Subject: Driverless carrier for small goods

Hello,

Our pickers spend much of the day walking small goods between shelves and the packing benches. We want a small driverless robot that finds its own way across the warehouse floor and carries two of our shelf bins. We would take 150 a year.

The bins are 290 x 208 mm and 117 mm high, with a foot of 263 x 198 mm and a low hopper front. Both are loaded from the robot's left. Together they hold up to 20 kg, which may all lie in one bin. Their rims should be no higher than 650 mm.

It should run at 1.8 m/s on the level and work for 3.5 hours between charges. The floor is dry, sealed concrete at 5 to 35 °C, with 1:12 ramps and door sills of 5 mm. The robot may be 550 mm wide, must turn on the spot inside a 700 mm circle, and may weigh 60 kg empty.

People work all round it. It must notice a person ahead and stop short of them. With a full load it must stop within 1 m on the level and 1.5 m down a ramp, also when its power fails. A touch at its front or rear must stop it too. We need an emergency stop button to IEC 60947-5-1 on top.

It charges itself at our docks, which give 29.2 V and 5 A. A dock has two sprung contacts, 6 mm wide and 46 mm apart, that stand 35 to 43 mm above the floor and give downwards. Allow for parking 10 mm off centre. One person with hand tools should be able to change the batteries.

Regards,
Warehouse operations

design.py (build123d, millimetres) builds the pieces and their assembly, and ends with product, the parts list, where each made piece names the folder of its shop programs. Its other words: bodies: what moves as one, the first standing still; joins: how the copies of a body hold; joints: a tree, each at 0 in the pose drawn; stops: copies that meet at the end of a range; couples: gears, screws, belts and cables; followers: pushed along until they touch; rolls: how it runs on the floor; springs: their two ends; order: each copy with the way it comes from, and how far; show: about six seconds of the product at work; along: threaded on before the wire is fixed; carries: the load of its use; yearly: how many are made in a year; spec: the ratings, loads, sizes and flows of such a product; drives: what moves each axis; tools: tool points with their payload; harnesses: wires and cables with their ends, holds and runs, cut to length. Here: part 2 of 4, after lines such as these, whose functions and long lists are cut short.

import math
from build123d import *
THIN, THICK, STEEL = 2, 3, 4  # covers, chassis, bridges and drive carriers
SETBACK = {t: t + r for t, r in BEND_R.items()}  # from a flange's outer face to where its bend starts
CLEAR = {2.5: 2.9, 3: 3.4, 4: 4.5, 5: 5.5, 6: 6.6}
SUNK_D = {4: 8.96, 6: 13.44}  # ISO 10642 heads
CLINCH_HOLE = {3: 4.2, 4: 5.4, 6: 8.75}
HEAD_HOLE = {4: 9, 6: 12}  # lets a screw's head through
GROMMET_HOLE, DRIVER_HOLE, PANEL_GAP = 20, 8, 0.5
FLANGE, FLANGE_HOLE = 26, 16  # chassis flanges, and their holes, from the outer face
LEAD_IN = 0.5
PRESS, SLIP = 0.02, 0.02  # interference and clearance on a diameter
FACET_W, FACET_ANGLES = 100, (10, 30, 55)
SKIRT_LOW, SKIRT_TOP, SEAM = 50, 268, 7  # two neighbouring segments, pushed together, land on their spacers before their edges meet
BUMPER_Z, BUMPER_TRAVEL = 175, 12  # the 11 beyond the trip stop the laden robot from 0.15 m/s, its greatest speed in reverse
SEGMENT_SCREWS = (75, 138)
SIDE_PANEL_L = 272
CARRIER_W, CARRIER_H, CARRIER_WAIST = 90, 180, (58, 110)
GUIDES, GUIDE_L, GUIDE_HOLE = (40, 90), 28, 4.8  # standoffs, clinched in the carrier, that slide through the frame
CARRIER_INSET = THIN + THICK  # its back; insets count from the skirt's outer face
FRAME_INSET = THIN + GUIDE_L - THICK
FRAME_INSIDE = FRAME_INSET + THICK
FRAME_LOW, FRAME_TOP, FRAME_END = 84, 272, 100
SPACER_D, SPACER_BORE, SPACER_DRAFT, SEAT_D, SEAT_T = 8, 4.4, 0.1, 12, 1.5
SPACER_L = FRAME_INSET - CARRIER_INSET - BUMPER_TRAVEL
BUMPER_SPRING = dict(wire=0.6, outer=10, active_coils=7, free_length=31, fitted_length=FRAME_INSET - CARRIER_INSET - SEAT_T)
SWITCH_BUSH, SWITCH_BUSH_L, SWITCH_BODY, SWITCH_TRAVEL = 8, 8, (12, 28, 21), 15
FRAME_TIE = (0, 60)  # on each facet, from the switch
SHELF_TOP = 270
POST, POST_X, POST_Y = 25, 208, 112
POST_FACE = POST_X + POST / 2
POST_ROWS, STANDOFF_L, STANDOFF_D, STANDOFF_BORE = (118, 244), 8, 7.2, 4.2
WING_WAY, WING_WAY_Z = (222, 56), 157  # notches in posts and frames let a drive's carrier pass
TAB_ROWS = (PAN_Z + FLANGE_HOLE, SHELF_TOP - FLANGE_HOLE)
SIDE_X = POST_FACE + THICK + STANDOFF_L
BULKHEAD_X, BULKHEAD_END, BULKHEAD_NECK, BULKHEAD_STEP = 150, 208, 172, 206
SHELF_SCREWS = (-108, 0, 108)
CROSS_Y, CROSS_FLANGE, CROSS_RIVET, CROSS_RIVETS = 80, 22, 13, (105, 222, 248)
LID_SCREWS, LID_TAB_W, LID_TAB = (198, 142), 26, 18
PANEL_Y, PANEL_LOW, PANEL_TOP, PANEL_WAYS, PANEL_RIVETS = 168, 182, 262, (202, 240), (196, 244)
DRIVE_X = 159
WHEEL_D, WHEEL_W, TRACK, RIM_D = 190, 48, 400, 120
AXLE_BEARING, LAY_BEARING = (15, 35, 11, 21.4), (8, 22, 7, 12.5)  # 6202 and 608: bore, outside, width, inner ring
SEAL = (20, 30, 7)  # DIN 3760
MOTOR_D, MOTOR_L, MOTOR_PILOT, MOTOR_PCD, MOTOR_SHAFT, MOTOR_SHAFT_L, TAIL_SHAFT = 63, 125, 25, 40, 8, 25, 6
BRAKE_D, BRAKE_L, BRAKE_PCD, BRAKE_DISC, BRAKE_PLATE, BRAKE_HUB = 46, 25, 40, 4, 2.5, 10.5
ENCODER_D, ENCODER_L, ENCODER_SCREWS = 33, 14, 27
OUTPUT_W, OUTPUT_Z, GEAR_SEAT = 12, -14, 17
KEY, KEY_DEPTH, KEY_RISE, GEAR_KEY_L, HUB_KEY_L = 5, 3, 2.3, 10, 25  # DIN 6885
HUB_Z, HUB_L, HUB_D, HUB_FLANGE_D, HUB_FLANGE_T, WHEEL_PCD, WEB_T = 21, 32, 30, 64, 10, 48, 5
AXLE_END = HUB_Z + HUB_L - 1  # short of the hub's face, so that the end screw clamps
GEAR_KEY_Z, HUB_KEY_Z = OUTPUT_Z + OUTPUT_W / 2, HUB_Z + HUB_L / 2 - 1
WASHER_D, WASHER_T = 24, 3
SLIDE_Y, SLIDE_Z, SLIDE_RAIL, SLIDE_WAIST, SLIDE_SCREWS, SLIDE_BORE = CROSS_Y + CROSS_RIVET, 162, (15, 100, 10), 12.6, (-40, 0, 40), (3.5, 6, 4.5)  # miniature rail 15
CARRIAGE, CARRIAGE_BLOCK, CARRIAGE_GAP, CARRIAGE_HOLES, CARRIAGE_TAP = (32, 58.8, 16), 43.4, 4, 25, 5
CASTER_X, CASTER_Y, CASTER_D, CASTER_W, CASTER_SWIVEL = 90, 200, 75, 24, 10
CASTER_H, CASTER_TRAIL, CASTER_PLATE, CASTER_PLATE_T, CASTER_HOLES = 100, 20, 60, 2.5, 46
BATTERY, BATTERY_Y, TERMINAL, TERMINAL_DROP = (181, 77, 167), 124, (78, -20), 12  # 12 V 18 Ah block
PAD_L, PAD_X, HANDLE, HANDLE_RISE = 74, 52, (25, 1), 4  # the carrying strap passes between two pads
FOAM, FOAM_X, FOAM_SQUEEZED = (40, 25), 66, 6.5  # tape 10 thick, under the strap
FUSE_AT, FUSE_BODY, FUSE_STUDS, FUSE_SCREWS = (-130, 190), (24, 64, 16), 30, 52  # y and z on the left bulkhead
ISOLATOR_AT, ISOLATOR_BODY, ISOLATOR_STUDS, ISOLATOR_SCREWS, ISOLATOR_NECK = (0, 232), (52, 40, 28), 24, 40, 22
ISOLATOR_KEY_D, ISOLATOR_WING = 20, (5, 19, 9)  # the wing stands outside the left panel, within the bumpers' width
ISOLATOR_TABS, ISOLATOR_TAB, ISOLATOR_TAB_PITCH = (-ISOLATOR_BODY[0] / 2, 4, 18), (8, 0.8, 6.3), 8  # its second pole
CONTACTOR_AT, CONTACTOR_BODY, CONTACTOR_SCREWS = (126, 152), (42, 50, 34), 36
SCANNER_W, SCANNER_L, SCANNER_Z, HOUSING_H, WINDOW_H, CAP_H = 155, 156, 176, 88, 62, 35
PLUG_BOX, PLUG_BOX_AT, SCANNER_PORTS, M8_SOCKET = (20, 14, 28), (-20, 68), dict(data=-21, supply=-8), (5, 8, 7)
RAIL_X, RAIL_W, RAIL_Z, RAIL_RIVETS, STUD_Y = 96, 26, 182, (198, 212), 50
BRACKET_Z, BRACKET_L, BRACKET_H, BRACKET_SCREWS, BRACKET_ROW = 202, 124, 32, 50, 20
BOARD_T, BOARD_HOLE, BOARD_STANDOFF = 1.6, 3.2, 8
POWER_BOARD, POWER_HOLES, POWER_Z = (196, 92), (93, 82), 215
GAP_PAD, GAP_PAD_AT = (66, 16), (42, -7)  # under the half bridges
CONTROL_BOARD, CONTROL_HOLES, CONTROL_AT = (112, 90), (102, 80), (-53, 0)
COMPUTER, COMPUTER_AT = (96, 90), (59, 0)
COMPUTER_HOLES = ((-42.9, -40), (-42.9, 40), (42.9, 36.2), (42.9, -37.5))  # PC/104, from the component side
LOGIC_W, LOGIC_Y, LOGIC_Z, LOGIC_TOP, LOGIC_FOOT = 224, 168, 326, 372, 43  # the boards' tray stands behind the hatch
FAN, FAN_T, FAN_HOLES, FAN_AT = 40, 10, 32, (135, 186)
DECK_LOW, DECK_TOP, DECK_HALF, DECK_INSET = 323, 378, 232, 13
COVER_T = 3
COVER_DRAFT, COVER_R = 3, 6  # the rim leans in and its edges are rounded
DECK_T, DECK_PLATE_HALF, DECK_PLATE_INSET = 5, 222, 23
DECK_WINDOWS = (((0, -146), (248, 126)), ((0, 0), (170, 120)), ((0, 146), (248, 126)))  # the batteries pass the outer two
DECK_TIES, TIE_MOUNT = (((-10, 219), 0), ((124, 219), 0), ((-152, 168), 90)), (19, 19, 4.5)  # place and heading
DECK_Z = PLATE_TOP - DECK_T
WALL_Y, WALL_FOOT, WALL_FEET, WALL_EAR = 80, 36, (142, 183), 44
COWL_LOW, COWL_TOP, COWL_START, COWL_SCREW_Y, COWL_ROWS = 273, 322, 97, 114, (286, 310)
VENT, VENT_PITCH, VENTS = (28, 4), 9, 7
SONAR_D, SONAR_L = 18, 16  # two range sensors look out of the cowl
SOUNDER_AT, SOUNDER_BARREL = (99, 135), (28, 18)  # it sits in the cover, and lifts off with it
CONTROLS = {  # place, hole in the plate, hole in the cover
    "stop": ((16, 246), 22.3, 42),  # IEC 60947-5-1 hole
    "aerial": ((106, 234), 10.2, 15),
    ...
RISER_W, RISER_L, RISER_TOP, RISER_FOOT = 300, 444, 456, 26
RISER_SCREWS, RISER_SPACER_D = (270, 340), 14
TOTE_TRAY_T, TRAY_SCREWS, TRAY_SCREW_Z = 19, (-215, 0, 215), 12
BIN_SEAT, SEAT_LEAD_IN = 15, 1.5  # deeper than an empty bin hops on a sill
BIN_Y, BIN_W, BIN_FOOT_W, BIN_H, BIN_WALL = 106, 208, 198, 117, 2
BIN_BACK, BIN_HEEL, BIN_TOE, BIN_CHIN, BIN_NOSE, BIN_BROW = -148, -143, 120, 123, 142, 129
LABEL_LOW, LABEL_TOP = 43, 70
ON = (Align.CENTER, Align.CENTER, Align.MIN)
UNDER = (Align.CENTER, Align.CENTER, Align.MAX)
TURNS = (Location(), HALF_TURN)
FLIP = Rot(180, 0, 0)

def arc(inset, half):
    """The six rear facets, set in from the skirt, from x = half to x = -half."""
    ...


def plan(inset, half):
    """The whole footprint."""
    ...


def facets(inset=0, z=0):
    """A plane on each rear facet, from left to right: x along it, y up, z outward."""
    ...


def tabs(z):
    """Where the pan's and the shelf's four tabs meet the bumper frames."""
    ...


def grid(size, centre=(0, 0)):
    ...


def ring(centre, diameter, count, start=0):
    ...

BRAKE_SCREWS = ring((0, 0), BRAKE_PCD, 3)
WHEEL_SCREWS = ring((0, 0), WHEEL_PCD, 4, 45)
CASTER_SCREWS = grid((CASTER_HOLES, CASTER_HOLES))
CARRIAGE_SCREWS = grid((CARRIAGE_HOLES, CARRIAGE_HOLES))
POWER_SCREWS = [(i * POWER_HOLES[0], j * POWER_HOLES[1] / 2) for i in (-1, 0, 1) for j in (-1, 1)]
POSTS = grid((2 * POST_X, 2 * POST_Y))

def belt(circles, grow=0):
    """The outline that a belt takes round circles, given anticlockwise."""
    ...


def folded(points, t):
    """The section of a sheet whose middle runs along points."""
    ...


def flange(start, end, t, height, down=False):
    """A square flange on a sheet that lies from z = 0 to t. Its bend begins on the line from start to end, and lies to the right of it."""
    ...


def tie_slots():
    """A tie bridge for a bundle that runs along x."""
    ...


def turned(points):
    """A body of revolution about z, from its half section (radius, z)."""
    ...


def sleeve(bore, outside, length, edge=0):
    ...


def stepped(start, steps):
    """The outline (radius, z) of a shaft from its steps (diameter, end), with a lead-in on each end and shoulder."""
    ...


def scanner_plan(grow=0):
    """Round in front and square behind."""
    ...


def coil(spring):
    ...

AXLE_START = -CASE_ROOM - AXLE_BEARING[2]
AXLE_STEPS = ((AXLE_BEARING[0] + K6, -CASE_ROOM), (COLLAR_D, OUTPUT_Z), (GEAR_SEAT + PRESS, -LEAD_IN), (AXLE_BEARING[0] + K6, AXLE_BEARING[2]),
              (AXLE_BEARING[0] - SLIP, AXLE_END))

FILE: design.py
KEY_SEATS = ((GEAR_SEAT / 2 - KEY_DEPTH, GEAR_KEY_Z, GEAR_KEY_L), (AXLE_BEARING[0] / 2 - KEY_DEPTH, HUB_KEY_Z, HUB_KEY_L))  # floor, middle, length


def make_axle():
    with BuildPart() as axle:
        add(turned([(0, AXLE_START), *stepped(AXLE_START, AXLE_STEPS), (0, AXLE_END)]))
        for floor, z, length in KEY_SEATS:
            with BuildSketch(Plane.YZ.offset(floor)), Locations((0, z)):
                SlotOverall(length, KEY - PRESS, rotation=90)  # P9
            extrude(amount=KEY, mode=Mode.SUBTRACT)
        with Locations((0, 0, AXLE_END)):
            Hole(6 / 2, 15)
    return axle.part


def make_seal_sleeve():
    return sleeve(AXLE_BEARING[0], SEAL[0], HUB_Z - AXLE_BEARING[2], LEAD_IN)


HUB_STEPS = ((HUB_FLANGE_D, HUB_FLANGE_T), (HUB_D - 0.05, HUB_L))


def make_wheel_hub():
    bore = AXLE_BEARING[0] / 2
    with BuildPart() as hub:
        add(turned([(0, 0), *stepped(0, HUB_STEPS), (0, HUB_L)]))
        with Locations(Pos(0, 0, HUB_L), FLIP):
            CounterSinkHole(bore, bore + LEAD_IN, counter_sink_angle=90)
        Box(bore + KEY_RISE, KEY, HUB_L, align=(Align.MIN, Align.CENTER, Align.MIN), mode=Mode.SUBTRACT)
        with Locations(*WHEEL_SCREWS):
            Hole(6 / 2)
    return hub.part


def make_end_washer():
    return sleeve(CLEAR[6], WASHER_D, WASHER_T)


# ================================================================ bumpers and skirt
def make_bumper_frame():
    middle = arc(FRAME_INSET + THICK / 2, POST_FACE + THICK / 2)
    with BuildPart() as frame:
        extrude(folded([(middle[0][0], FRAME_END), *middle, (middle[-1][0], FRAME_END)], THICK), FRAME_TOP - FRAME_LOW, dir=(0, 0, 1))
        with BuildSketch(*facets(FRAME_INSET, BUMPER_Z - FRAME_LOW)):
            Circle(SWITCH_BUSH / 2 + 0.1)
            with GridLocations(*GUIDES, 2, 2):
                Circle(GUIDE_HOLE / 2)
            with Locations(FRAME_TIE):
                add(tie_slots())
        extrude(amount=-THICK, mode=Mode.SUBTRACT)
        with Locations(*[tab for z in TAB_ROWS for tab in tabs(z - FRAME_LOW)[:2]]):
            Hole(CLEAR[4] / 2, THICK)
        with Locations(Plane.YZ), Locations(*[(POST_Y, z - FRAME_LOW) for z in POST_ROWS]):
            Hole(CLEAR[4] / 2)
        with Locations((0, 0, WING_WAY_Z - FRAME_LOW)):
            Box(2 * SIDE_X, *WING_WAY, mode=Mode.SUBTRACT)
    return frame.part


def make_segment_carrier():  # backs a segment, and holds its guides and nuts
    with BuildPart() as carrier:
        with BuildSketch():
            RectangleRounded(CARRIER_W, CARRIER_H, 4)
            with GridLocations(CARRIER_W, 0, 2, 1):
                RectangleRounded(CARRIER_W - CARRIER_WAIST[0], CARRIER_WAIST[1], 12, mode=Mode.SUBTRACT)
            with GridLocations(0, CARRIER_H, 1, 2):  # the driver's way to the frame's screws
                SlotOverall(44, 12, rotation=90, mode=Mode.SUBTRACT)
        extrude(amount=THICK)
        with GridLocations(*GUIDES, 2, 2):
            Hole(CLINCH_HOLE[3] / 2)
        with GridLocations(*SEGMENT_SCREWS, 2, 2):
            Hole(CLINCH_HOLE[4] / 2)
    return carrier.part


def make_bumper_segment():  # y = 0 midway between the rows of screws
    with BuildPart() as segment:
        with BuildSketch():
            with Locations((0, (SKIRT_LOW + SKIRT_TOP) / 2 - BUMPER_Z)):
                RectangleRounded(FACET_W - SEAM, SKIRT_TOP - SKIRT_LOW, 2)
            with GridLocations(*SEGMENT_SCREWS, 2, 2):
                Circle(CLEAR[4] / 2, mode=Mode.SUBTRACT)
        extrude(amount=THIN)
    return segment.part


def make_tail_segment():  # the rear arc's screws come out through it
    with BuildPart() as segment:
        add(make_bumper_segment())
        with Locations(*[(0, z - BUMPER_Z) for z in TAB_ROWS]):
            Hole(HEAD_HOLE[4] / 2)
    return segment.part


def make_bumper_spacer():  # seats the spring, and cushions the end of the stroke
    with BuildPart() as spacer:
        Cylinder(SEAT_D / 2, SEAT_T, align=ON)
        Cylinder(SPACER_D / 2, SPACER_L, align=ON)
        chamfer(spacer.edges().group_by(Axis.Z)[-1], LEAD_IN)
        Cone(SPACER_BORE / 2 + SPACER_DRAFT, SPACER_BORE / 2, SPACER_L, align=ON, mode=Mode.SUBTRACT)
    return spacer.part


def make_bumper_spring():
    return coil(BUMPER_SPRING)


def make_side_panel():  # y up from the floor
    with BuildPart() as panel:
        with BuildSketch():
            with Locations((0, (SKIRT_LOW + SKIRT_TOP) / 2)):
                RectangleRounded(SIDE_PANEL_L, SKIRT_TOP - SKIRT_LOW, 2)
            with Locations(*[(s * POST_Y, z) for s in (-1, 1) for z in POST_ROWS]):
                Circle(STANDOFF_D / 2, mode=Mode.SUBTRACT)
        extrude(amount=THIN)
    return panel.part


def make_left_side_panel():  # the isolator's key comes through it
    with BuildPart() as panel:
        add(make_side_panel())
        with Locations(ISOLATOR_AT):
            Hole(ISOLATOR_KEY_D / 2 + 1)
    return panel.part


# ================================================================ deck and riser
def make_slot_wall():  # y up from the floor, flanges toward the tail
    half, low, (inner, outer) = DECK_HALF - THIN - SETBACK[THIN], SHELF_TOP + SETBACK[THIN], WALL_FEET
    side = [(inner - THIN, SHELF_TOP + PANEL_GAP), (inner - THIN, low + THIN), (inner, low + THIN), (inner, low), (outer, low), (outer, low + THIN),
            (outer + THIN, low + THIN), (outer + THIN, COWL_LOW), (half, COWL_LOW), (half, COWL_TOP), (DECK_PLATE_HALF, COWL_TOP), (DECK_PLATE_HALF, DECK_Z - 1)]
    with BuildPart() as wall:
        with BuildSketch():
            Polygon(*side, *[(-x, y) for x, y in side[::-1]], align=None)
        extrude(amount=THIN)
        add(flange((inner, low), (outer, low), THIN, WALL_FOOT))
        add(flange((-outer, low), (-inner, low), THIN, WALL_FOOT))
        add(flange((half, COWL_LOW), (half, COWL_TOP), THIN, WALL_EAR))
        add(flange((-half, COWL_TOP), (-half, COWL_LOW), THIN, WALL_EAR))
        with Locations(Plane.XZ.offset(-SHELF_TOP)), Locations((0, SHELF_SCREWS[-1] - WALL_Y)), GridLocations(2 * (BULKHEAD_X + FLANGE_HOLE), 0, 2, 1):
            Hole(CLEAR[4] / 2, THIN)
        with Locations(Plane.YZ), Locations(*[(z, COWL_SCREW_Y - WALL_Y) for z in COWL_ROWS]):
            Hole(CLINCH_HOLE[4] / 2)
    return wall.part


def make_rear_cowl():
    middle = arc(DECK_INSET + THIN / 2, DECK_HALF - THIN / 2)
    with BuildPart() as cowl:
        extrude(folded([(middle[0][0], COWL_START), *middle, (middle[-1][0], COWL_START)], THIN), COWL_TOP - COWL_LOW, dir=(0, 0, 1))
        faces = facets(DECK_INSET, (COWL_TOP - COWL_LOW) / 2)
        with BuildSketch(*faces[1::3]):  # the fan's inlets
            with GridLocations(VENT_PITCH, 0, VENTS, 1):
                SlotOverall(*VENT, rotation=90)
        with BuildSketch(*faces[2:4]):
            Circle(SONAR_D / 2 + 0.2)
        extrude(amount=-THIN, mode=Mode.SUBTRACT)
        with Locations(Plane.YZ), Locations(*[(COWL_SCREW_Y, z - COWL_LOW) for z in COWL_ROWS]):
            Hole(CLEAR[4] / 2)
    return cowl.part


def make_deck_plate():
    with BuildPart() as plate:
        with BuildSketch() as outline:
            Polygon(*plan(DECK_PLATE_INSET, DECK_PLATE_HALF), align=None)
            fillet(outline.vertices(), 5)
            for at, size in DECK_WINDOWS:
                with Locations(at):
                    RectangleRounded(*size, 8, mode=Mode.SUBTRACT)
            for at, hole, _ in CONTROLS.values():
                with Locations(at):
                    Circle(hole / 2, mode=Mode.SUBTRACT)
            with GridLocations(*RISER_SCREWS, 2, 2):
                Circle(CLINCH_HOLE[6] / 2, mode=Mode.SUBTRACT)
            with GridLocations(*LID_SCREWS, 2, 2):  # the driver's way to the hatch lid
                Circle(DRIVER_HOLE / 2, mode=Mode.SUBTRACT)
        extrude(amount=DECK_T)
        with Locations((0, 0, DECK_T)), Locations(*POSTS):
            CounterSinkHole(CLEAR[6] / 2, SUNK_D[6] / 2, counter_sink_angle=90)
    return plate.part


def deck_body(wall, below=0):
    """The deck's drafted, faceted shape, smaller by wall. z = 0 is the rim."""
    height = DECK_TOP - DECK_LOW - wall
    with BuildPart() as body:
        for z in (-below, height):
            lean = wall + z * math.tan(math.radians(COVER_DRAFT))
            with BuildSketch(Plane.XY.offset(z)):
                Polygon(*plan(DECK_INSET + lean, DECK_HALF - lean), align=None)
        loft(ruled=True)
        fillet(body.edges().filter_by_position(Axis.Z, 1 - below, height), COVER_R - wall)
    return body.part


def make_deck_cover():
    with BuildPart() as cover:
        add(deck_body(0))
        add(deck_body(COVER_T, below=1), mode=Mode.SUBTRACT)
        for at, _, hole in CONTROLS.values():
            with Locations(at):
                Hole(hole / 2)
        with Locations(SOUNDER_AT):
            Hole(SOUNDER_BARREL[0] / 2 + 0.25)
        with GridLocations(*RISER_SCREWS, 2, 2):  # room for the plastic to grow round the spacers
            Hole(RISER_SPACER_D / 2 + 1)
    return cover.part


def make_riser_spacer():  # takes the payload past the cover
    return sleeve(CLEAR[6], RISER_SPACER_D, COVER_T)


def make_riser_side():  # x = 0 on the outer face
    with BuildPart() as side:
        with BuildSketch(Plane.XZ):
            add(folded([(-RISER_FOOT, THIN / 2), (-THIN / 2, THIN / 2), (-THIN / 2, RISER_TOP - DECK_TOP)], THIN))
        extrude(amount=RISER_L / 2, both=True)
        with Locations(((RISER_SCREWS[0] - RISER_W) / 2, 0)), GridLocations(0, RISER_SCREWS[1], 1, 2):
            Hole(CLEAR[6] / 2)
        with Locations(Plane.YZ), Locations(*[(y, RISER_TOP - TOTE_TRAY_T + TRAY_SCREW_Z - DECK_TOP) for y in TRAY_SCREWS]):
            Hole(CLEAR[4] / 2)
    return side.part


def bin_seat():
    """2 mm of play round a bin's foot."""
    with BuildSketch() as outline:
        with Locations(((BIN_HEEL + BIN_TOE) / 2, 0)):
            RectangleRounded(BIN_TOE - BIN_HEEL + 4, BIN_FOOT_W + 4, 9)
    return outline.sketch


def make_tote_tray():
    half = RISER_W / 2 - THIN
    with BuildPart() as tray:
        Box(2 * half, RISER_L, TOTE_TRAY_T, align=ON)
        with BuildSketch(Plane.XY.offset(TOTE_TRAY_T)), GridLocations(0, 2 * BIN_Y, 1, 2):
            add(bin_seat())
        extrude(amount=-BIN_SEAT, mode=Mode.SUBTRACT)
        chamfer([edge for rim in tray.faces().sort_by(Axis.Z)[-1].inner_wires() for edge in rim.edges()], SEAT_LEAD_IN)
        with Locations(Plane.YZ.offset(half), Plane.YZ.offset(-half)), Locations(*[(y, TRAY_SCREW_Z) for y in TRAY_SCREWS]):
            Hole(4 / 2, 12)
        with GridLocations(*RISER_SCREWS, 2, 2):  # tray and riser come off as one
            Hole(HEAD_HOLE[6] / 2)
    return tray.part


def bare_board(size, holes):
    with BuildPart() as board:
        Box(*size, BOARD_T, align=ON)
        with Locations(*holes):
            Hole(BOARD_HOLE / 2)
    return board.part


def make_power_board():
    return bare_board(POWER_BOARD, POWER_SCREWS)


def make_controller_board():
    return bare_board(CONTROL_BOARD, grid(CONTROL_HOLES))


# ================================================================ bought units
def make_shelf_bin():  # its hopper front faces +x
    def shell(wall, over):
        lean = (BIN_W - BIN_FOOT_W) / 2
        with BuildPart() as body:
            with BuildSketch(Plane.XZ):
                Polygon((BIN_HEEL + wall, wall), (BIN_TOE - wall, wall), (BIN_CHIN - wall, LABEL_LOW + wall), (BIN_NOSE - wall, LABEL_LOW + wall),
                        (BIN_NOSE - wall, LABEL_TOP), (BIN_NOSE - wall if over else BIN_BROW, BIN_H + over), (BIN_BACK + wall, BIN_H + over), align=None)
            extrude(amount=BIN_W, both=True)
            with BuildSketch(Plane.YZ):
                foot = BIN_FOOT_W / 2 - wall
                Polygon((-foot, 0), (foot, 0), (foot + lean, BIN_H + over), (-foot - lean, BIN_H + over), align=None)
            extrude(amount=BIN_W, both=True, mode=Mode.INTERSECT)
            fillet(body.faces().sort_by(Axis.X)[0].edges().sort_by(SortBy.LENGTH)[:2], 8 - wall)
            fillet(body.edges().filter_by_position(Axis.X, BIN_TOE - wall + 0.5, BIN_CHIN - wall - 0.5).filter_by_position(Axis.Z, 5, LABEL_LOW - 5), 6 - wall)
        return body.part

    with BuildPart() as shelf_bin:
        add(shell(0, 0))
        add(shell(BIN_WALL, 1), mode=Mode.SUBTRACT)
        with Locations((BIN_NOSE, 0, (LABEL_LOW + LABEL_TOP) / 2)):  # label holder
            Box(1.6, BIN_FOOT_W - 20, LABEL_TOP - LABEL_LOW - 6, mode=Mode.SUBTRACT)
    return shelf_bin.part


def make_tyre():
    with BuildPart() as tyre:
        with BuildSketch(Plane.XZ) as section:
            with Locations(((WHEEL_D + RIM_D) / 4, 0)):
                Rectangle((WHEEL_D - RIM_D) / 2, WHEEL_W)
            fillet(section.vertices().group_by(Axis.X)[-1], 12)
            fillet(section.vertices().group_by(Axis.X)[0], 5)
            with Locations((WHEEL_D / 2, 0)), GridLocations(0, 11, 1, 2):
                Rectangle(4, 2.5, mode=Mode.SUBTRACT)
        revolve(axis=Axis.Z)
    return tyre.part


def make_wheel_rim():
    web = DRIVE_X + HUB_Z + HUB_FLANGE_T - TRACK / 2
    with BuildPart() as rim:
        Cylinder(RIM_D / 2, WHEEL_W - 6)
        Hole(RIM_D / 2 - 4)
        with Locations((0, 0, web)):
            Cylinder(RIM_D / 2 - 1, WEB_T, align=ON)
        Hole(HUB_D / 2)
        with Locations(*WHEEL_SCREWS):
            Hole(CLEAR[6] / 2)
        with PolarLocations(44, 8):
            Hole(9)
    return rim.part


CROWN_Z, CROWN_T, FORK_GAP = CASTER_H - 11, 3, CASTER_W + 3


def make_caster_plate():  # z = 0 on the floor
    with BuildPart() as plate:
        with BuildSketch(Plane.XY.offset(CASTER_H)):
            RectangleRounded(CASTER_PLATE, CASTER_PLATE, 7)
            with Locations(*CASTER_SCREWS):
                Circle(6.5 / 2, mode=Mode.SUBTRACT)
        extrude(amount=-CASTER_PLATE_T)
        add(turned([(0, CROWN_Z - 2), (10, CROWN_Z - 2), (10, CROWN_Z - 0.05), (6, CROWN_Z - 0.05), (6, CROWN_Z + CROWN_T), (19, CROWN_Z + CROWN_T),
                    (19, CASTER_H - 1), (0, CASTER_H - 1)]))  # ball race and king pin
    return plate.part


def make_caster_fork():
    axle = (-CASTER_TRAIL, CASTER_D / 2)
    with BuildPart() as fork:
        with BuildSketch(Plane.YZ):
            add(belt([(axle, 8), ((12, CROWN_Z - 1), 3), ((-13, CROWN_Z - 1), 3)]))
        extrude(amount=FORK_GAP / 2 + THIN, both=True)
        Box(FORK_GAP, CASTER_H, CROWN_Z, align=ON, mode=Mode.SUBTRACT)
        with Locations((0, 0, CROWN_Z)):
            Cylinder(21, CROWN_T, align=ON)
        Hole(6.05)
        with Locations(Plane.YZ), Locations(axle):  # axle rivet
            Cylinder(4, FORK_GAP + 2 * THIN + 3)
    return fork.part


def make_caster_wheel():
    half = [(4.05, FORK_GAP / 2 - 0.2), (9, FORK_GAP / 2 - 0.2), (CASTER_D / 2 - 9, CASTER_W / 2 - 0.5), (CASTER_D / 2 - 9, 3), (CASTER_D / 2 - 6, 3)]
    return turned([(r, -z) for r, z in half] + half[::-1])


def make_caster_tread():
    with BuildPart() as tread:
        Cylinder(CASTER_D / 2, CASTER_W)
        fillet(tread.edges().filter_by(GeomType.CIRCLE), 7)
        Hole(CASTER_D / 2 - 9)
        Cylinder(CASTER_D / 2 - 6, 6, mode=Mode.SUBTRACT)  # moulded over the wheel's rib
    return tread.part


def rail_bar(play=0):
    """The profile rail along y, on z = 0, grown by play."""
    wide, waist, high = SLIDE_RAIL[0] / 2 + play, SLIDE_WAIST / 2 + play, SLIDE_RAIL[2]
    half = [(wide, 0), (wide, 0.45 * high), (waist, 0.58 * high), (waist, 0.68 * high), (wide, 0.8 * high), (wide, high + play)]
    with BuildPart() as bar:
        with BuildSketch(Plane.XZ):
            Polygon(*half, *[(-x, z) for x, z in half[::-1]], align=None)
        extrude(amount=SLIDE_RAIL[1] / 2, both=True)
    return bar.part


def make_drive_rail():
    with BuildPart() as rail:
        add(rail_bar())
        with Locations(*[(0, y, SLIDE_RAIL[2]) for y in SLIDE_SCREWS]):
            CounterBoreHole(SLIDE_BORE[0] / 2, SLIDE_BORE[1] / 2, SLIDE_BORE[2])
    return rail.part


def make_drive_carriage():
    width, length, high = CARRIAGE
    with BuildPart() as carriage:
        with Locations((0, 0, CARRIAGE_GAP)):
            Box(width, CARRIAGE_BLOCK, high - CARRIAGE_GAP, align=ON)
            Box(width - 1, length, high - CARRIAGE_GAP - 1, align=ON)  # end caps and seals
        add(rail_bar(0.15), mode=Mode.SUBTRACT)
        with Locations((0, 0, high)), Locations(*CARRIAGE_SCREWS):
            Hole(3 / 2, CARRIAGE_TAP)
    return carriage.part


MOTOR_TABS, MOTOR_TAB, MOTOR_TAB_PITCH, BRAKE_PORT = (-19, -19), (4.8, 0.8, 7), 9, (-20.5, 0)


def make_motor_stator():  # z = 0 on its face
    with BuildPart() as stator:
        Cylinder(MOTOR_D / 2, MOTOR_L, align=UNDER)
        chamfer(stator.edges().filter_by(GeomType.CIRCLE), 1)
        Cylinder((MOTOR_PILOT - SLIP) / 2, 2, align=ON)
        with Locations((0, 0, -MOTOR_L / 2)):
            Cylinder(20, MOTOR_L - 24, mode=Mode.SUBTRACT)
        Hole(MOTOR_SHAFT / 2 + 0.05)
        with PolarLocations(MOTOR_PCD / 2, 4):
            Hole(5 / 2, 10)
        with Locations((0, 0, -MOTOR_L)), Locations(*BRAKE_SCREWS):
            Hole(3 / 2, 8)
        with Locations(Location((*MOTOR_TABS, -MOTOR_L), -45)), GridLocations(MOTOR_TAB_PITCH, 0, 2, 1):
            Box(*MOTOR_TAB, align=UNDER)
    return stator.part


def make_motor_rotor():
    with BuildPart() as rotor:
        add(turned([(0, -MOTOR_L - BRAKE_L - 9), *stepped(-MOTOR_L - BRAKE_L - 9, (
            (TAIL_SHAFT, -MOTOR_L), (MOTOR_SHAFT, 12.1 - MOTOR_L), (20, 32 - MOTOR_L), (39, -18), (12, -12.1), (MOTOR_SHAFT, MOTOR_SHAFT_L))),
            (0, MOTOR_SHAFT_L)]))
        with Locations((TAIL_SHAFT / 2, 0, -MOTOR_L - 4)):  # the brake's key
            Box(1.6, 2, 8)
    return rotor.part


def make_brake_coil():
    low = BRAKE_DISC + BRAKE_PLATE + 0.1
    with BuildPart() as body:
        with Locations((0, 0, low)):
            Cylinder(BRAKE_D / 2, BRAKE_L - low, align=ON)
        with Locations(*BRAKE_SCREWS):
            Cylinder(2.5, low, align=ON)
            Hole(3.2 / 2)
        Hole(BRAKE_HUB / 2 + 0.5)
        with Locations((0, 0, BRAKE_L)), GridLocations(0, ENCODER_SCREWS, 1, 2):
            Hole(2.5 / 2, 8)
        with Locations(Location((*BRAKE_PORT, BRAKE_L), 90)):
            add(socket(6, 5.3, 5))
    return body.part


def make_brake_plate():
    with BuildPart() as plate:
        with Locations((0, 0, BRAKE_DISC)):
            Cylinder(BRAKE_D / 2 - 0.5, BRAKE_PLATE, align=ON)
        Hole(BRAKE_HUB / 2 + 0.5)
        with Locations(*BRAKE_SCREWS):
            Hole(2.7)
    return plate.part


def make_brake_disc():
    with BuildPart() as disc:
        Cylinder(BRAKE_PCD / 2 - 3.5, BRAKE_DISC, align=ON)
        Cylinder(BRAKE_HUB / 2, 8, align=ON)
        Hole(TAIL_SHAFT / 2)
        with Locations((TAIL_SHAFT / 2, 0)):
            Box(2, 2, 8, align=ON, mode=Mode.SUBTRACT)
    return disc.part


def make_encoder():  # read head in a dust cap, with its socket
    with BuildPart() as encoder:
        Cylinder(ENCODER_D / 2, ENCODER_L, align=ON)
        Hole(11, ENCODER_L - 3)
        with GridLocations(0, ENCODER_SCREWS, 1, 2):
            Hole(CLEAR[2.5] / 2)
        with Locations((0, 0, ENCODER_L)):
            add(socket(12.5, 6, 5))
    return encoder.part


def make_code_wheel():
    return turned([(TAIL_SHAFT / 2 + SLIP, 2), (5, 2), (5, 7), (10, 7), (10, 8), (TAIL_SHAFT / 2 + SLIP, 8)])


def socket(length, width, height):
    """The shroud of a keyed plug's socket."""
    with BuildPart() as shroud:
        Box(length + 2, width + 2, height, align=ON)
        Box(length, width, height, align=ON, mode=Mode.SUBTRACT)
    return shroud.part


def make_axle_bearing_outer():
    return sleeve(AXLE_BEARING[3] + 0.1, AXLE_BEARING[1], AXLE_BEARING[2], 0.3)


def make_axle_bearing_inner():
    return sleeve(AXLE_BEARING[0], AXLE_BEARING[3], AXLE_BEARING[2])


def make_layshaft_bearing_outer():
    return sleeve(LAY_BEARING[3] + 0.1, LAY_BEARING[1], LAY_BEARING[2], 0.3)


def make_layshaft_bearing_inner():
    return sleeve(LAY_BEARING[0], LAY_BEARING[3], LAY_BEARING[2])


def make_shaft_seal():  # its lip faces the grease
    inner, outer, width = SEAL[0] / 2, SEAL[1] / 2, SEAL[2]
    return turned([(outer, 0), (outer, width), (inner + 0.6, width), (inner, 2.5), (inner, 1.5), (inner + 1.6, 1.5), (inner + 1.8, width - 1.5),
                   (outer - 1.5, width - 1.5), (outer - 1.5, 0)])


def make_bumper_switch():  # z = 0 behind the frame, socket upward
    with BuildPart() as switch:
        Box(*SWITCH_BODY, align=UNDER)
        Cylinder(SWITCH_BUSH / 2, SWITCH_BUSH_L, align=ON)
        Hole(2.05, SWITCH_BUSH_L)
        with Locations((0, 0, -2)):
            Cylinder(3.2, SWITCH_TRAVEL + 2, align=UNDER, mode=Mode.SUBTRACT)
        with Locations(Location((0, SWITCH_BODY[1] / 2, -SWITCH_BODY[2] / 2), (-90, 0, 0))):
            add(socket(10, 6, 5))
    return switch.part


def make_switch_plunger():
    tip = FRAME_INSIDE - CARRIER_INSET
    return turned([(0, -4), (3, -4), (3, -2.2), (2, -2.2), (2, tip - 0.8), (1.2, tip), (0, tip)])


STUD_BOSS, STUD_TOP, LUG_T = 3, 11, 1  # M5 studs for ring terminals
STUD_BOSS_D, BOOT_BORE, BOOT_WALL, BOOT_TAIL = 12, 11.4, 1.2, (9, 14)  # the boot stretches 5% over the boss
STUDS = {"Battery": [Location((s * TERMINAL[0], TERMINAL[1], BATTERY[2] - TERMINAL_DROP - STUD_BOSS), 90 - 90 * s) for s in (-1, 1)],  # the lead leaves along x
         "Fuse holder": [Location((0, s * FUSE_STUDS / 2, FUSE_BODY[2]), 135 - 45 * s) for s in (-1, 1)],
         "Isolator": [Location((s * ISOLATOR_STUDS / 2, 0, ISOLATOR_BODY[2]), 90 - 90 * s) for s in (-1, 1)],
         "Contactor": [Location((10, CONTACTOR_BODY[1] / 2, z), (-90, 0, 180)) for z in (10, 26)]}


def make_battery():  # M5 terminals in the top corners
    with BuildPart() as battery:
        Box(*BATTERY, align=ON)
        fillet(battery.edges(), 3)
        with Locations(*STUDS["Battery"]):
            Box(28, 38, TERMINAL_DROP + STUD_BOSS, align=ON, mode=Mode.SUBTRACT)
            add(terminal_post())
    return battery.part


def make_battery_handle():  # stuck round the case, with a little slack on top
    with BuildPart() as handle:
        with BuildSketch(Plane.YZ), Locations((0, (BATTERY[2] + HANDLE_RISE) / 2)):
            for grow, mode in ((HANDLE[1], Mode.ADD), (0, Mode.SUBTRACT)):
                RectangleRounded(BATTERY[1] + 2 * grow, BATTERY[2] + HANDLE_RISE + 2 * grow, 3 + grow, mode=mode)
        extrude(amount=HANDLE[0] / 2, both=True)
    return handle.part


def make_strap_foam():  # as squeezed, by a third
    with BuildPart() as foam:
        Box(*FOAM, FOAM_SQUEEZED, align=ON)
    return foam.part


def terminal_post():
    return turned([(0, 0), (STUD_BOSS_D / 2, 0), (STUD_BOSS_D / 2, STUD_BOSS), (5 / 2, STUD_BOSS), (5 / 2, STUD_TOP), (0, STUD_TOP)])


def make_terminal_boot():  # threaded on the lead, and drawn over nut and boss
    with BuildPart() as boot:
        for wall, mode in ((BOOT_WALL, Mode.ADD), (0, Mode.SUBTRACT)):
            Cylinder(BOOT_BORE / 2 + wall, STUD_TOP + 0.5 + wall, align=ON, mode=mode)
            with Locations(Location((0, 0, STUD_TOP / 2 + 0.5), (0, 90, 0))):
                Cylinder(BOOT_TAIL[0] / 2 + wall, BOOT_TAIL[1], align=ON, mode=mode)
    return boot.part


def bulkhead_unit(size, screws):
    """A moulded case on z = 0, with two M4 inserts in its back."""
    with BuildPart() as unit:
        Box(*size, align=ON)
        fillet(unit.edges().filter_by(Axis.Z), 4)
        with Locations(*screws):
            Hole(4 / 2, 9)
    return unit.part


def make_fuse_holder():
    with BuildPart() as holder:
        add(bulkhead_unit(FUSE_BODY, ring((0, 0), FUSE_SCREWS, 2, 90)))
        with Locations((0, 0, FUSE_BODY[2])):
            Box(12, 15, 7, align=ON)  # the fuse link
        with Locations(*STUDS["Fuse holder"]):
            add(terminal_post())
    return holder.part

def make_isolator():
    with BuildPart() as isolator:
        add(bulkhead_unit(ISOLATOR_BODY, ring((0, 0), ISOLATOR_SCREWS, 2)))
        Cylinder(ISOLATOR_NECK / 2, 16, align=UNDER)
        Cylinder(6.05, 16, align=UNDER, mode=Mode.SUBTRACT)
        Cylinder(8.1, 3.1, align=UNDER, mode=Mode.SUBTRACT)
        with Locations(*STUDS["Isolator"]):
            add(terminal_post())
        with Locations(ISOLATOR_TABS), GridLocations(0, ISOLATOR_TAB_PITCH, 1, 2):
            Box(*ISOLATOR_TAB, align=(Align.MAX, Align.CENTER, Align.CENTER))
    return isolator.part


def make_isolator_key():
    reach, r = SIDE_X + THIN - BULKHEAD_X, ISOLATOR_KEY_D / 2
    with BuildPart() as key:
        add(turned([(0, 0), (0, -reach), (r, -reach), (r, 5 - reach), (6, 9 - reach), (6, -20), (r, -20), (r, -16.2), (6, -16.2), (6, -3), (8, -3), (8, 0)]))
        with Locations((0, 0, -reach)):
            Box(*ISOLATOR_WING, align=UNDER)
    return key.part


def make_contactor():
    with BuildPart() as contactor:
        add(bulkhead_unit(CONTACTOR_BODY, ring((0, 0), CONTACTOR_SCREWS, 2, 90)))
        with Locations(*STUDS["Contactor"]):
            add(terminal_post())
    return contactor.part


def make_scanner_housing():  # upside down, under the shelf
    with BuildPart() as housing:
        Box(SCANNER_W, SCANNER_L, HOUSING_H, align=ON)
        fillet(housing.edges().filter_by(Axis.Z), 8)
        with Locations(PLUG_BOX_AT):
            Box(*PLUG_BOX, align=UNDER)
        with Locations(*[Location((PLUG_BOX_AT[0] - PLUG_BOX[0] / 2, PLUG_BOX_AT[1], z), (0, -90, 0)) for z in SCANNER_PORTS.values()]):
            add(sleeve(*M8_SOCKET))
        with Locations(Plane.YZ.offset(SCANNER_W / 2), Plane.YZ.offset(-SCANNER_W / 2)):
            with Locations((0, BRACKET_Z + BRACKET_ROW - SCANNER_Z)), GridLocations(BRACKET_SCREWS, 0, 2, 1):
                Hole(6 / 2, 11)
    return housing.part


def make_scanner_head():  # the conical window and the mirror's cap
    with BuildPart() as head:
        Cone(SCANNER_W / 2, SCANNER_W / 2 - 14, WINDOW_H, align=ON)
        Box(SCANNER_W, SCANNER_L / 2, WINDOW_H, align=(Align.CENTER, Align.MIN, Align.MIN))
        fillet(head.edges().filter_by(Axis.Z).group_by(Axis.Y)[-1], 5)
        with BuildSketch(Plane.XY.offset(WINDOW_H)):
            add(scanner_plan())
        extrude(amount=CAP_H)
    return head.part


RJ45, RJ45_LATCH = (11.9, 6.85), 0.8  # mouth of an IEC 60603-7 jack; the latch moves the plug's middle aside
COMPUTER_PORTS = dict(scanner=(-28, 37), serial=(-41, 0), power=(-10, 37), fan=(41, 20), aerial=(40, -2), network=(12, 28))


def make_computer():
    with BuildPart() as computer:
        add(bare_board(COMPUTER, COMPUTER_HOLES))
        with Locations((0, 0, BOARD_T)):
            with Locations((4, -4)):  # processor and heat sink
                Box(44, 44, 6, align=ON)
                with GridLocations(0, 6, 1, 8):
                    Box(44, 2, 16, align=ON)
            with Locations(*[COMPUTER_PORTS[n] for n in ("scanner", "power")], *[Location(COMPUTER_PORTS[n], 90) for n in ("serial", "fan")]):
                add(socket(10, 6, 7))
            with Locations(COMPUTER_PORTS["network"]):
                add(socket(*RJ45, 14))
            with Locations(COMPUTER_PORTS["aerial"]):
                Cylinder(3.2, 9, align=ON)
    return computer.part


def make_gap_pad():  # as squeezed, from 6 thick
    with BuildPart() as pad:
        Box(*GAP_PAD, BOARD_STANDOFF - THICK, align=ON)
    return pad.part


def make_fan_frame():
    with BuildPart() as frame:
        with BuildSketch():
            RectangleRounded(FAN, FAN, 4)
            Circle(FAN / 2 - 1.2, mode=Mode.SUBTRACT)
            with GridLocations(FAN_HOLES, FAN_HOLES, 2, 2):
                Circle(CLEAR[3] / 2, mode=Mode.SUBTRACT)
        extrude(amount=FAN_T)
        with PolarLocations(FAN / 4, 4):
            Box(FAN / 2 - 1, 2, 1.5, align=ON)
        add(turned([(0, 0), (10, 0), (10, 2), (3, 2), (3, 6), (4, 6), (4, 7), (0, 7)]))
    return frame.part


def make_fan_rotor():
    with BuildPart() as rotor:
        add(turned([(3.05, 2.1), (10, 2.1), (10, 9.5), (0, 9.5), (0, 7.1), (4.1, 7.1), (4.1, 5.9), (3.05, 5.9)]))
        with PolarLocations(13, 7), Locations(Location((0, 0, 6), (35, 0, 0))):
            Box(9, 8, 0.8)
    return rotor.part


def make_tie_mount():  # for a bundle that runs along x
    with BuildPart() as mount:
        Box(*TIE_MOUNT[:2], 1.5, align=ON)
        Box(9, 6, TIE_MOUNT[2], align=ON)
        with Locations((0, 0, 1.5)):
            Box(5, 6, 1.8, align=ON, mode=Mode.SUBTRACT)
    return mount.part


def panel_fitting(above, barrel, length):
    """A fitting whose collar seats on z = 0, with a threaded barrel below."""
    return turned([(0, -length), (barrel / 2, -length), (barrel / 2, 0), *above])


def make_joystick_socket():
    return panel_fitting([(9, 0), (9, 3), (7, 3), (7, 10), (4, 10), (4, 4), (0, 4)], 12, 14)


def make_service_socket():
    with BuildPart() as coupler:
        add(panel_fitting([(13.5, 0), (13.5, 4), (0, 4)], 22, 26))
        with Locations((0, 0, 4), (0, 0, -26)):
            Box(*RJ45, 24, mode=Mode.SUBTRACT)
    return coupler.part


AERIAL_BARREL, AERIAL_JACK = (10, 9), (6.35, 14)  # diameter and depth


def make_aerial():  # its plastic barrel keeps the screen, and so battery minus, off the chassis
    with BuildPart() as aerial:
        add(panel_fitting([(6.5, 0), (6.5, 14), (5.5, 15), (5.5, 33), (4, 35), (0, 35)], *AERIAL_BARREL))
        Cylinder(AERIAL_JACK[0] / 2, AERIAL_JACK[1], align=UNDER)
    return aerial.part


def make_sounder():
    with BuildPart() as sounder:
        add(panel_fitting([(22, 0), (22, 11), (20, 13), (4, 13), (4, 7), (0, 7)], *SOUNDER_BARREL))
        with Locations(Pos(0, 0, -SOUNDER_BARREL[1]) * FLIP):
            add(socket(6, 5.3, 5))
    return sounder.part


def make_range_sensor():  # its bezel stays behind a segment that is pushed right in
    with BuildPart() as sensor:
        add(panel_fitting([(11, 0), (10.5, 1), (7.5, 1), (7.5, 0.5), (0, 0.5)], SONAR_D, SONAR_L))
        with Locations(Pos(0, 0, -SONAR_L) * FLIP):
            add(socket(10, 5.3, 5))
    return sensor.part


# ================================================================ standard fasteners
def socket_screw(d, length, head, key):
    """A shank below z = 0 and the head's outline (radius, z), with a hexagon socket."""
    top = head[-1][1]
    with BuildPart() as screw:
        add(turned([(0, -length), (0.4 * d, -length), (d / 2, 0.1 * d - length), *head, (0, top)]))
        with BuildSketch(Plane.XY.offset(top)):
            RegularPolygon(key / 2, 6, major_radius=False)
        extrude(amount=-0.6 * key, mode=Mode.SUBTRACT)
    return screw.part


def cap_screw(d, length):
    head, key = {2.5: (4.5, 2), 3: (5.5, 2.5), 4: (7, 3), 5: (8.5, 4), 6: (10, 5)}[d]
    return socket_screw(d, length, [(d / 2, 0), (head / 2, 0), (head / 2, d)], key)


def button_screw(d, length):
    head, high, key = {3: (5.7, 1.65, 2), 4: (7.6, 2.2, 2.5), 6: (10.5, 3.3, 4)}[d]
    return socket_screw(d, length, [(d / 2, 0), (head / 2, 0), (head / 2, 0.15 * high), (0.38 * head, 0.62 * high), (0.24 * head, high)], key)


def flanged_screw(length):  # ISO 7380-2, M3
    with BuildPart() as screw:
        add(button_screw(3, length))
        add(sleeve(3, 6.9, 0.7))
    return screw.part


def sunk_screw(d, length):
    return socket_screw(d, length, [(d / 2, (d - SUNK_D[d]) / 2), (SUNK_D[d] / 2, 0)], {4: 2.5, 6: 4}[d])


def shoulder_screw(d, length, thread, reach, head, high, key):
    return socket_screw(thread, reach, [(thread / 2, 0), (d / 2, 0), (d / 2, length), (head / 2, length), (head / 2, length + high)], key)


def nut(d, flats, high):
    with BuildPart() as hexagon:
        with BuildSketch():
            RegularPolygon(flats / 2, 6, major_radius=False)
            Circle(d / 2, mode=Mode.SUBTRACT)
        extrude(amount=high)
    return hexagon.part


def clinch_nut(d):
    body, high = {3: (6.3, 1.5), 4: (7.9, 2), 6: (11, 4)}[d]
    return turned([(d / 2, -0.9), (CLINCH_HOLE[d] / 2, -0.9), (CLINCH_HOLE[d] / 2, 0), (body / 2, 0), (body / 2, high), (d / 2, high)])


def pin(d, length):
    return turned([(0, 0), *stepped(0, ((d, length),)), (0, length)])


def parallel_key(length):
    with BuildPart() as key:
        with BuildSketch():
            SlotOverall(length, KEY, rotation=90)
        extrude(amount=KEY)
    return key.part


def grommet(t):
    """Pushed in from one side, over its tapered lip."""
    hole = GROMMET_HOLE / 2
    return turned([(hole - 2, 2), (hole - 2, -t - 2.5), (hole - 0.5, -t - 2.5), (hole + 1, -t), (hole, -t), (hole, 0), (hole + 2.5, 0), (hole + 2.5, 1.2), (hole + 1.7, 2)])


RIVET_D, RIVET_HEAD, RIVET_RIM, RIVET_CROWN, RIVET_BULB, RIVET_MANDREL = 4, 8.4, 0.59, 1.7, 5.8, 2.45  # ISO 15977, as set


def rivet_body(grip):
    bore, tail = RIVET_MANDREL / 2, (0.54 * RIVET_D, -grip - RIVET_D)
    with BuildPart() as body:
        with BuildSketch(Plane.XZ):
            with BuildLine():
                Polyline((RIVET_HEAD / 2, RIVET_RIM), (RIVET_HEAD / 2, 0), (RIVET_D / 2, 0), (RIVET_D / 2, -grip))
                Spline((RIVET_D / 2, -grip), (RIVET_BULB / 2, -grip - 0.4 * RIVET_D), tail, tangents=((1, 0), (-0.2, -1)))  # swollen by the mandrel
                Polyline(tail, (bore, tail[1]), (bore, RIVET_CROWN))
                ThreePointArc((bore, RIVET_CROWN), (0.32 * RIVET_HEAD, RIVET_RIM + 0.72 * (RIVET_CROWN - RIVET_RIM)), (RIVET_HEAD / 2, RIVET_RIM))
            make_face()
        revolve(axis=Axis.Z)
    return body.part


def rivet_mandrel(grip):
    top, tail = 0.3 * RIVET_CROWN, -grip - RIVET_D
    with BuildPart() as mandrel:
        with Locations((0, 0, tail)):
            Cylinder(RIVET_MANDREL / 2, top - tail, align=ON)  # broken off inside the head
            Cylinder(0.46 * RIVET_D, 0.4 * RIVET_D, align=UNDER)
        fillet(mandrel.edges().group_by(Axis.Z)[0], 0.25 * RIVET_D)
    return mandrel.part


# ================================================================ catalogue units
EMERGENCY_STOP_D = 22  # threaded body in the hole
EMERGENCY_STOP_COLLAR = 29.5  # collar diameter
EMERGENCY_STOP_COLLAR_H = 11  # collar height
EMERGENCY_STOP_HEAD = 40  # mushroom head diameter
EMERGENCY_STOP_HEAD_H = 19  # head height
EMERGENCY_STOP_RISE = 39  # head's top above the panel, without a key
EMERGENCY_STOP_TRAVEL = 5  # travel to the latch
EMERGENCY_STOP_KEY_D = 0  # lock barrel in the head, 0 for twist release
EMERGENCY_STOP_PANEL = 2  # panel thickness that it is drawn for
EMERGENCY_STOP_MAX_PANEL = 5  # thickest panel
EMERGENCY_STOP_NUT = 29  # fixing ring diameter
EMERGENCY_STOP_NUT_H = 6  # fixing ring height
EMERGENCY_STOP_DEEP = 47  # depth behind the panel's front, without solder tabs
EMERGENCY_STOP_BLOCK_W = 10  # width of one contact block
EMERGENCY_STOP_BLOCK_L = 38  # length of the contact blocks
EMERGENCY_STOP_BLOCKS = 2  # contact blocks side by side
EMERGENCY_STOP_SCREW = 5.5  # head of a terminal screw, turned from behind (0: solder tabs)
EMERGENCY_STOP_TERM_W = 0  # solder tab's width (0: screw terminals)
EMERGENCY_STOP_TERM_T = 0  # solder tab's thickness
EMERGENCY_STOP_TERM_L = 0  # solder tab's length


def make_emergency_stop_body():
    with BuildPart() as body:
        Cylinder(EMERGENCY_STOP_COLLAR / 2, EMERGENCY_STOP_COLLAR_H, align=(Align.CENTER, Align.CENTER, Align.MIN))
        fillet(body.edges().group_by(Axis.Z)[-1], 1.2)
        Cylinder(EMERGENCY_STOP_D / 2, EMERGENCY_STOP_MAX_PANEL + EMERGENCY_STOP_NUT_H + 2, rotation=(180, 0, 0), align=(Align.CENTER, Align.CENTER, Align.MIN))
        with Locations((0, 0, EMERGENCY_STOP_COLLAR_H)):
            Cylinder(0.41 * EMERGENCY_STOP_D + 0.15, 2 * EMERGENCY_STOP_TRAVEL + 2, mode=Mode.SUBTRACT)  # the head's stem slides here
    return body.part


def make_emergency_stop_head():
    with BuildPart() as head:
        with Locations((0, 0, EMERGENCY_STOP_RISE - EMERGENCY_STOP_HEAD_H / 2)):
            Cylinder(EMERGENCY_STOP_HEAD / 2, EMERGENCY_STOP_HEAD_H)
        fillet(head.edges().group_by(Axis.Z)[-1], 0.5 * EMERGENCY_STOP_HEAD_H)
        fillet(head.edges().group_by(Axis.Z)[0], 1.5)
        with Locations((0, 0, EMERGENCY_STOP_COLLAR_H - 0.8)):
            Cylinder(0.41 * EMERGENCY_STOP_D, EMERGENCY_STOP_RISE - EMERGENCY_STOP_COLLAR_H - 2, align=(Align.CENTER, Align.CENTER, Align.MIN))
        if EMERGENCY_STOP_KEY_D:
            with Locations((0, 0, EMERGENCY_STOP_RISE - 1)):
                Cylinder(EMERGENCY_STOP_KEY_D / 2, 5, align=(Align.CENTER, Align.CENTER, Align.MIN))
            with Locations((0, 0, EMERGENCY_STOP_RISE + 4)):
                Box(2, 0.55 * EMERGENCY_STOP_KEY_D, 6, mode=Mode.SUBTRACT)  # keyway
        else:
            with BuildSketch(Plane.XY.offset(EMERGENCY_STOP_RISE)):  # arrows that show the way to turn
                for a in (0, 120, 240):
                    SlotArc(CenterArc((0, 0), 0.19 * EMERGENCY_STOP_HEAD, a, 60), 0.035 * EMERGENCY_STOP_HEAD)
                    with Locations(Location((0.19 * EMERGENCY_STOP_HEAD * math.cos(math.radians(a)), 0.19 * EMERGENCY_STOP_HEAD * math.sin(math.radians(a)), 0), (0, 0, a + 30))):
                        RegularPolygon(0.07 * EMERGENCY_STOP_HEAD, 3)
            extrude(amount=-0.7, mode=Mode.SUBTRACT)
    return head.part


def make_emergency_stop_nut():
    with BuildPart() as nut:
        with Locations((0, 0, -EMERGENCY_STOP_PANEL - EMERGENCY_STOP_NUT_H / 2)):
            Cylinder(EMERGENCY_STOP_NUT / 2, EMERGENCY_STOP_NUT_H)
            with PolarLocations(EMERGENCY_STOP_NUT / 2, 12):
                Cylinder(0.05 * EMERGENCY_STOP_NUT, EMERGENCY_STOP_NUT_H, mode=Mode.SUBTRACT)
            Cylinder(EMERGENCY_STOP_D / 2, EMERGENCY_STOP_NUT_H, mode=Mode.SUBTRACT)
    return nut.part


def make_emergency_stop_contacts():
    top = -EMERGENCY_STOP_MAX_PANEL - EMERGENCY_STOP_NUT_H - 2
    with BuildPart() as contacts:
        with Locations((0, 0, top - 3)):
            Box(EMERGENCY_STOP_COLLAR, EMERGENCY_STOP_COLLAR, 6)  # coupling on the body's end
        fillet(contacts.edges().filter_by(Axis.Z), 2)
        with Locations((0, 0, (top - 6 - EMERGENCY_STOP_DEEP) / 2)):
            with GridLocations(EMERGENCY_STOP_BLOCK_W, 0, EMERGENCY_STOP_BLOCKS, 1):
                Box(EMERGENCY_STOP_BLOCK_W - 0.3, EMERGENCY_STOP_BLOCK_L, EMERGENCY_STOP_DEEP + top - 6)
        if EMERGENCY_STOP_SCREW:
            with GridLocations(EMERGENCY_STOP_BLOCK_W, EMERGENCY_STOP_BLOCK_L, EMERGENCY_STOP_BLOCKS, 2):
                with Locations((0, 0, 8 - EMERGENCY_STOP_DEEP)):
                    Box(4.5, 12, 4.5, mode=Mode.SUBTRACT)  # the wire goes in at the block's end
            with GridLocations(EMERGENCY_STOP_BLOCK_W, EMERGENCY_STOP_BLOCK_L - 10, EMERGENCY_STOP_BLOCKS, 2):
                with Locations((0, 0, -EMERGENCY_STOP_DEEP)):
                    Cylinder(EMERGENCY_STOP_SCREW / 2 + 0.5, 6, mode=Mode.SUBTRACT)
                with Locations((0, 0, 2.2 - EMERGENCY_STOP_DEEP)):
                    Cylinder(EMERGENCY_STOP_SCREW / 2, 2.4)  # terminal screw, sunk
                with Locations((0, 0, 1 - EMERGENCY_STOP_DEEP)):
                    Box(EMERGENCY_STOP_SCREW, 1, 1.6, mode=Mode.SUBTRACT)
        else:
            with Locations((0, 0, -EMERGENCY_STOP_DEEP - EMERGENCY_STOP_TERM_L / 2)):
                with GridLocations(EMERGENCY_STOP_BLOCK_W, EMERGENCY_STOP_BLOCK_L - 1.6 * EMERGENCY_STOP_TERM_W, EMERGENCY_STOP_BLOCKS, 2):
                    Box(EMERGENCY_STOP_TERM_W, EMERGENCY_STOP_TERM_T, EMERGENCY_STOP_TERM_L)
    return contacts.part


PANEL_PUSH_BUTTON_BARREL = 16  # barrel thread, major diameter
PANEL_PUSH_BUTTON_HEAD = 18  # head diameter
PANEL_PUSH_BUTTON_HEAD_H = 2  # head height
PANEL_PUSH_BUTTON_BUTTON = 12  # button diameter
PANEL_PUSH_BUTTON_RAISE = 0.3  # how far the button stands above the head
PANEL_PUSH_BUTTON_TRAVEL = 2.5  # button travel
PANEL_PUSH_BUTTON_THREAD_L = 15  # threaded length behind the panel's front
PANEL_PUSH_BUTTON_DEPTH = 26  # depth behind the panel's front, without the tabs
PANEL_PUSH_BUTTON_TABS = [[-4.0, 0], [0, 0], [4.0, 0]]  # tabs' places, x and y
PANEL_PUSH_BUTTON_TAB_L = 7  # tab length
PANEL_PUSH_BUTTON_NUT = 18  # nut across flats
PANEL_PUSH_BUTTON_PANEL = 2  # panel thickness for which the nut is drawn
PANEL_PUSH_BUTTON_RING = []  # diameter of the light ring, on lit sizes


def make_panel_push_button_body():
    with BuildPart() as body:
        with Locations((0, 0, PANEL_PUSH_BUTTON_HEAD_H / 2)):
            Cylinder(PANEL_PUSH_BUTTON_HEAD / 2, PANEL_PUSH_BUTTON_HEAD_H)
        chamfer(body.edges().sort_by(Axis.Z)[-1], 0.8)
        with Locations((0, 0, -PANEL_PUSH_BUTTON_THREAD_L / 2)):
            Cylinder(PANEL_PUSH_BUTTON_BARREL / 2, PANEL_PUSH_BUTTON_THREAD_L)
        with Locations((0, 0, -PANEL_PUSH_BUTTON_DEPTH / 2)):
            Cylinder(PANEL_PUSH_BUTTON_BARREL / 2 - 1, PANEL_PUSH_BUTTON_DEPTH)  # plastic switch block
        with Locations(*[(x, y, -PANEL_PUSH_BUTTON_DEPTH - PANEL_PUSH_BUTTON_TAB_L / 2) for x, y in PANEL_PUSH_BUTTON_TABS]):
            Box(0.5, 2.2 if PANEL_PUSH_BUTTON_BARREL < 14 else 2.8, PANEL_PUSH_BUTTON_TAB_L)
        with Locations(*[Location((x, y, -PANEL_PUSH_BUTTON_DEPTH - PANEL_PUSH_BUTTON_TAB_L + 2), (0, 90, 0)) for x, y in PANEL_PUSH_BUTTON_TABS]):
            Cylinder(0.6, 1, mode=Mode.SUBTRACT)
        for ring in PANEL_PUSH_BUTTON_RING:  # light ring round the button
            with Locations((0, 0, PANEL_PUSH_BUTTON_HEAD_H)):
                Cylinder(ring / 2, 0.5, mode=Mode.SUBTRACT)
        with Locations((0, 0, PANEL_PUSH_BUTTON_HEAD_H - 2.6 - PANEL_PUSH_BUTTON_TRAVEL)):
            Cylinder(PANEL_PUSH_BUTTON_BUTTON / 2 + 0.1, 9, align=(Align.CENTER, Align.CENTER, Align.MIN), mode=Mode.SUBTRACT)
    return body.part


def make_panel_push_button_button():
    with BuildPart() as button:
        with Locations((0, 0, PANEL_PUSH_BUTTON_HEAD_H - 2.5)):
            Cylinder(PANEL_PUSH_BUTTON_BUTTON / 2, 2.5 + PANEL_PUSH_BUTTON_RAISE, align=(Align.CENTER, Align.CENTER, Align.MIN))
        fillet(button.edges().sort_by(Axis.Z)[-1], 0.25)
    return button.part


def make_panel_push_button_nut():
    with BuildPart() as nut:
        with BuildSketch(Plane.XY.offset(-PANEL_PUSH_BUTTON_PANEL)):
            RegularPolygon(PANEL_PUSH_BUTTON_NUT / 2, 6, major_radius=False)
            Circle(PANEL_PUSH_BUTTON_BARREL / 2 + 0.04, mode=Mode.SUBTRACT)
        extrude(amount=-3)
    return nut.part


# ================================================================ where each copy goes, what holds it, and in which order
PLACES, BODIES, JOINS, JOINTS, STOPS, COUPLES, FOLLOWERS, SPRINGS = {}, {"chassis": []}, [], [], [], [], [], []
UP, DOWN = (0, 0, 1), (0, 0, -1)


def fit(piece, *places, join=None):
    """Places copies of a piece and gives their names. join: the copy that they are joined to, and how."""
    known = PLACES.setdefault(piece, [])
    names = [f"{piece}-{len(known) + k + 1}" for k in range(len(places))]
    known.extend(places)
    if join:
        JOINS.extend([name, *join] for name in names)
    return names


def fitted():
    return [f"{piece}-{k + 1}" for piece, places in PLACES.items() for k in range(len(places))]


def place_of(name):
    piece, _, number = name.rpartition("-")
    return PLACES[piece][int(number) - 1]


def on(frame, points, z=0, flip=False):
    return [frame * Pos(x, y, z) * (FLIP if flip else Location()) for x, y in points]


def point(frame, *at):
    return [round(v, 3) for v in (frame * Pos(*at)).position]


def way(frame, direction=UP):
    return [round(v, 6) for v in (frame * Pos(*direction)).position - frame.position]


def put(names, travel=30, direction=UP):
    """Steps that bring copies in, each from that direction of its own frame."""
    steps = {}
    for name in names:
        steps.setdefault(tuple(way(place_of(name), direction)), []).append(name)
    return [{"put": alike, "from": list(side), "travel": travel} for side, alike in steps.items()]


def group(name, first, steps, side, travel):
    """A sub-assembly that is built on the bench and then brought in."""
    return [{"group": name, "steps": [{"put": first}, *steps]}, {"put": ["@" + name], "from": list(side), "travel": travel}]


def joint(name, kind, parent, copies, frame, axis=UP, **more):
    BODIES[name] = copies
    JOINTS.append({"name": name, "type": kind, "on": parent, "moves": name, "at": point(frame, 0, 0, 0), "axis": way(frame, axis), **more})


def rivets(kind, places, behind):
    """Steps that set blind rivets, each with its mandrel. behind: the copy that their ends are upset over."""
    bodies, mandrels = fit(f"{kind} rivet body", *places, join=(behind, "stake")), fit(f"{kind} rivet mandrel", *places)
    JOINS.extend([body, mandrel, "crimp"] for body, mandrel in zip(bodies, mandrels))
    return put(bodies + mandrels)


def side_frame(x):
    """x toward the tail, y up, z to the left."""
    return Plane.YZ.offset(x).location


def both_sides(x, points):
    """Places that face outward at points (y, z), on the left and then on the right."""
    return [place for turn, s in zip(TURNS, (1, -1)) for place in on(turn * side_frame(x), [(s * y, z) for y, z in points])]


def tail_frame(y):
    """x to the right, y up, z toward the tail."""
    return Plane((0, y, 0), x_dir=(-1, 0, 0), z_dir=(0, 1, 0)).location


BULKHEAD, CROSS, PANEL = side_frame(BULKHEAD_X), tail_frame(CROSS_Y), tail_frame(PANEL_Y)
DRIVE, LOGIC = side_frame(DRIVE_X) * Pos(0, WHEEL_D / 2), tail_frame(LOGIC_Y) * Location((0, LOGIC_Z), 180)
LEVELLING = (((0, -STUD_Y), (0, STUD_Y)), ((0, 0),))  # three studs level the beam
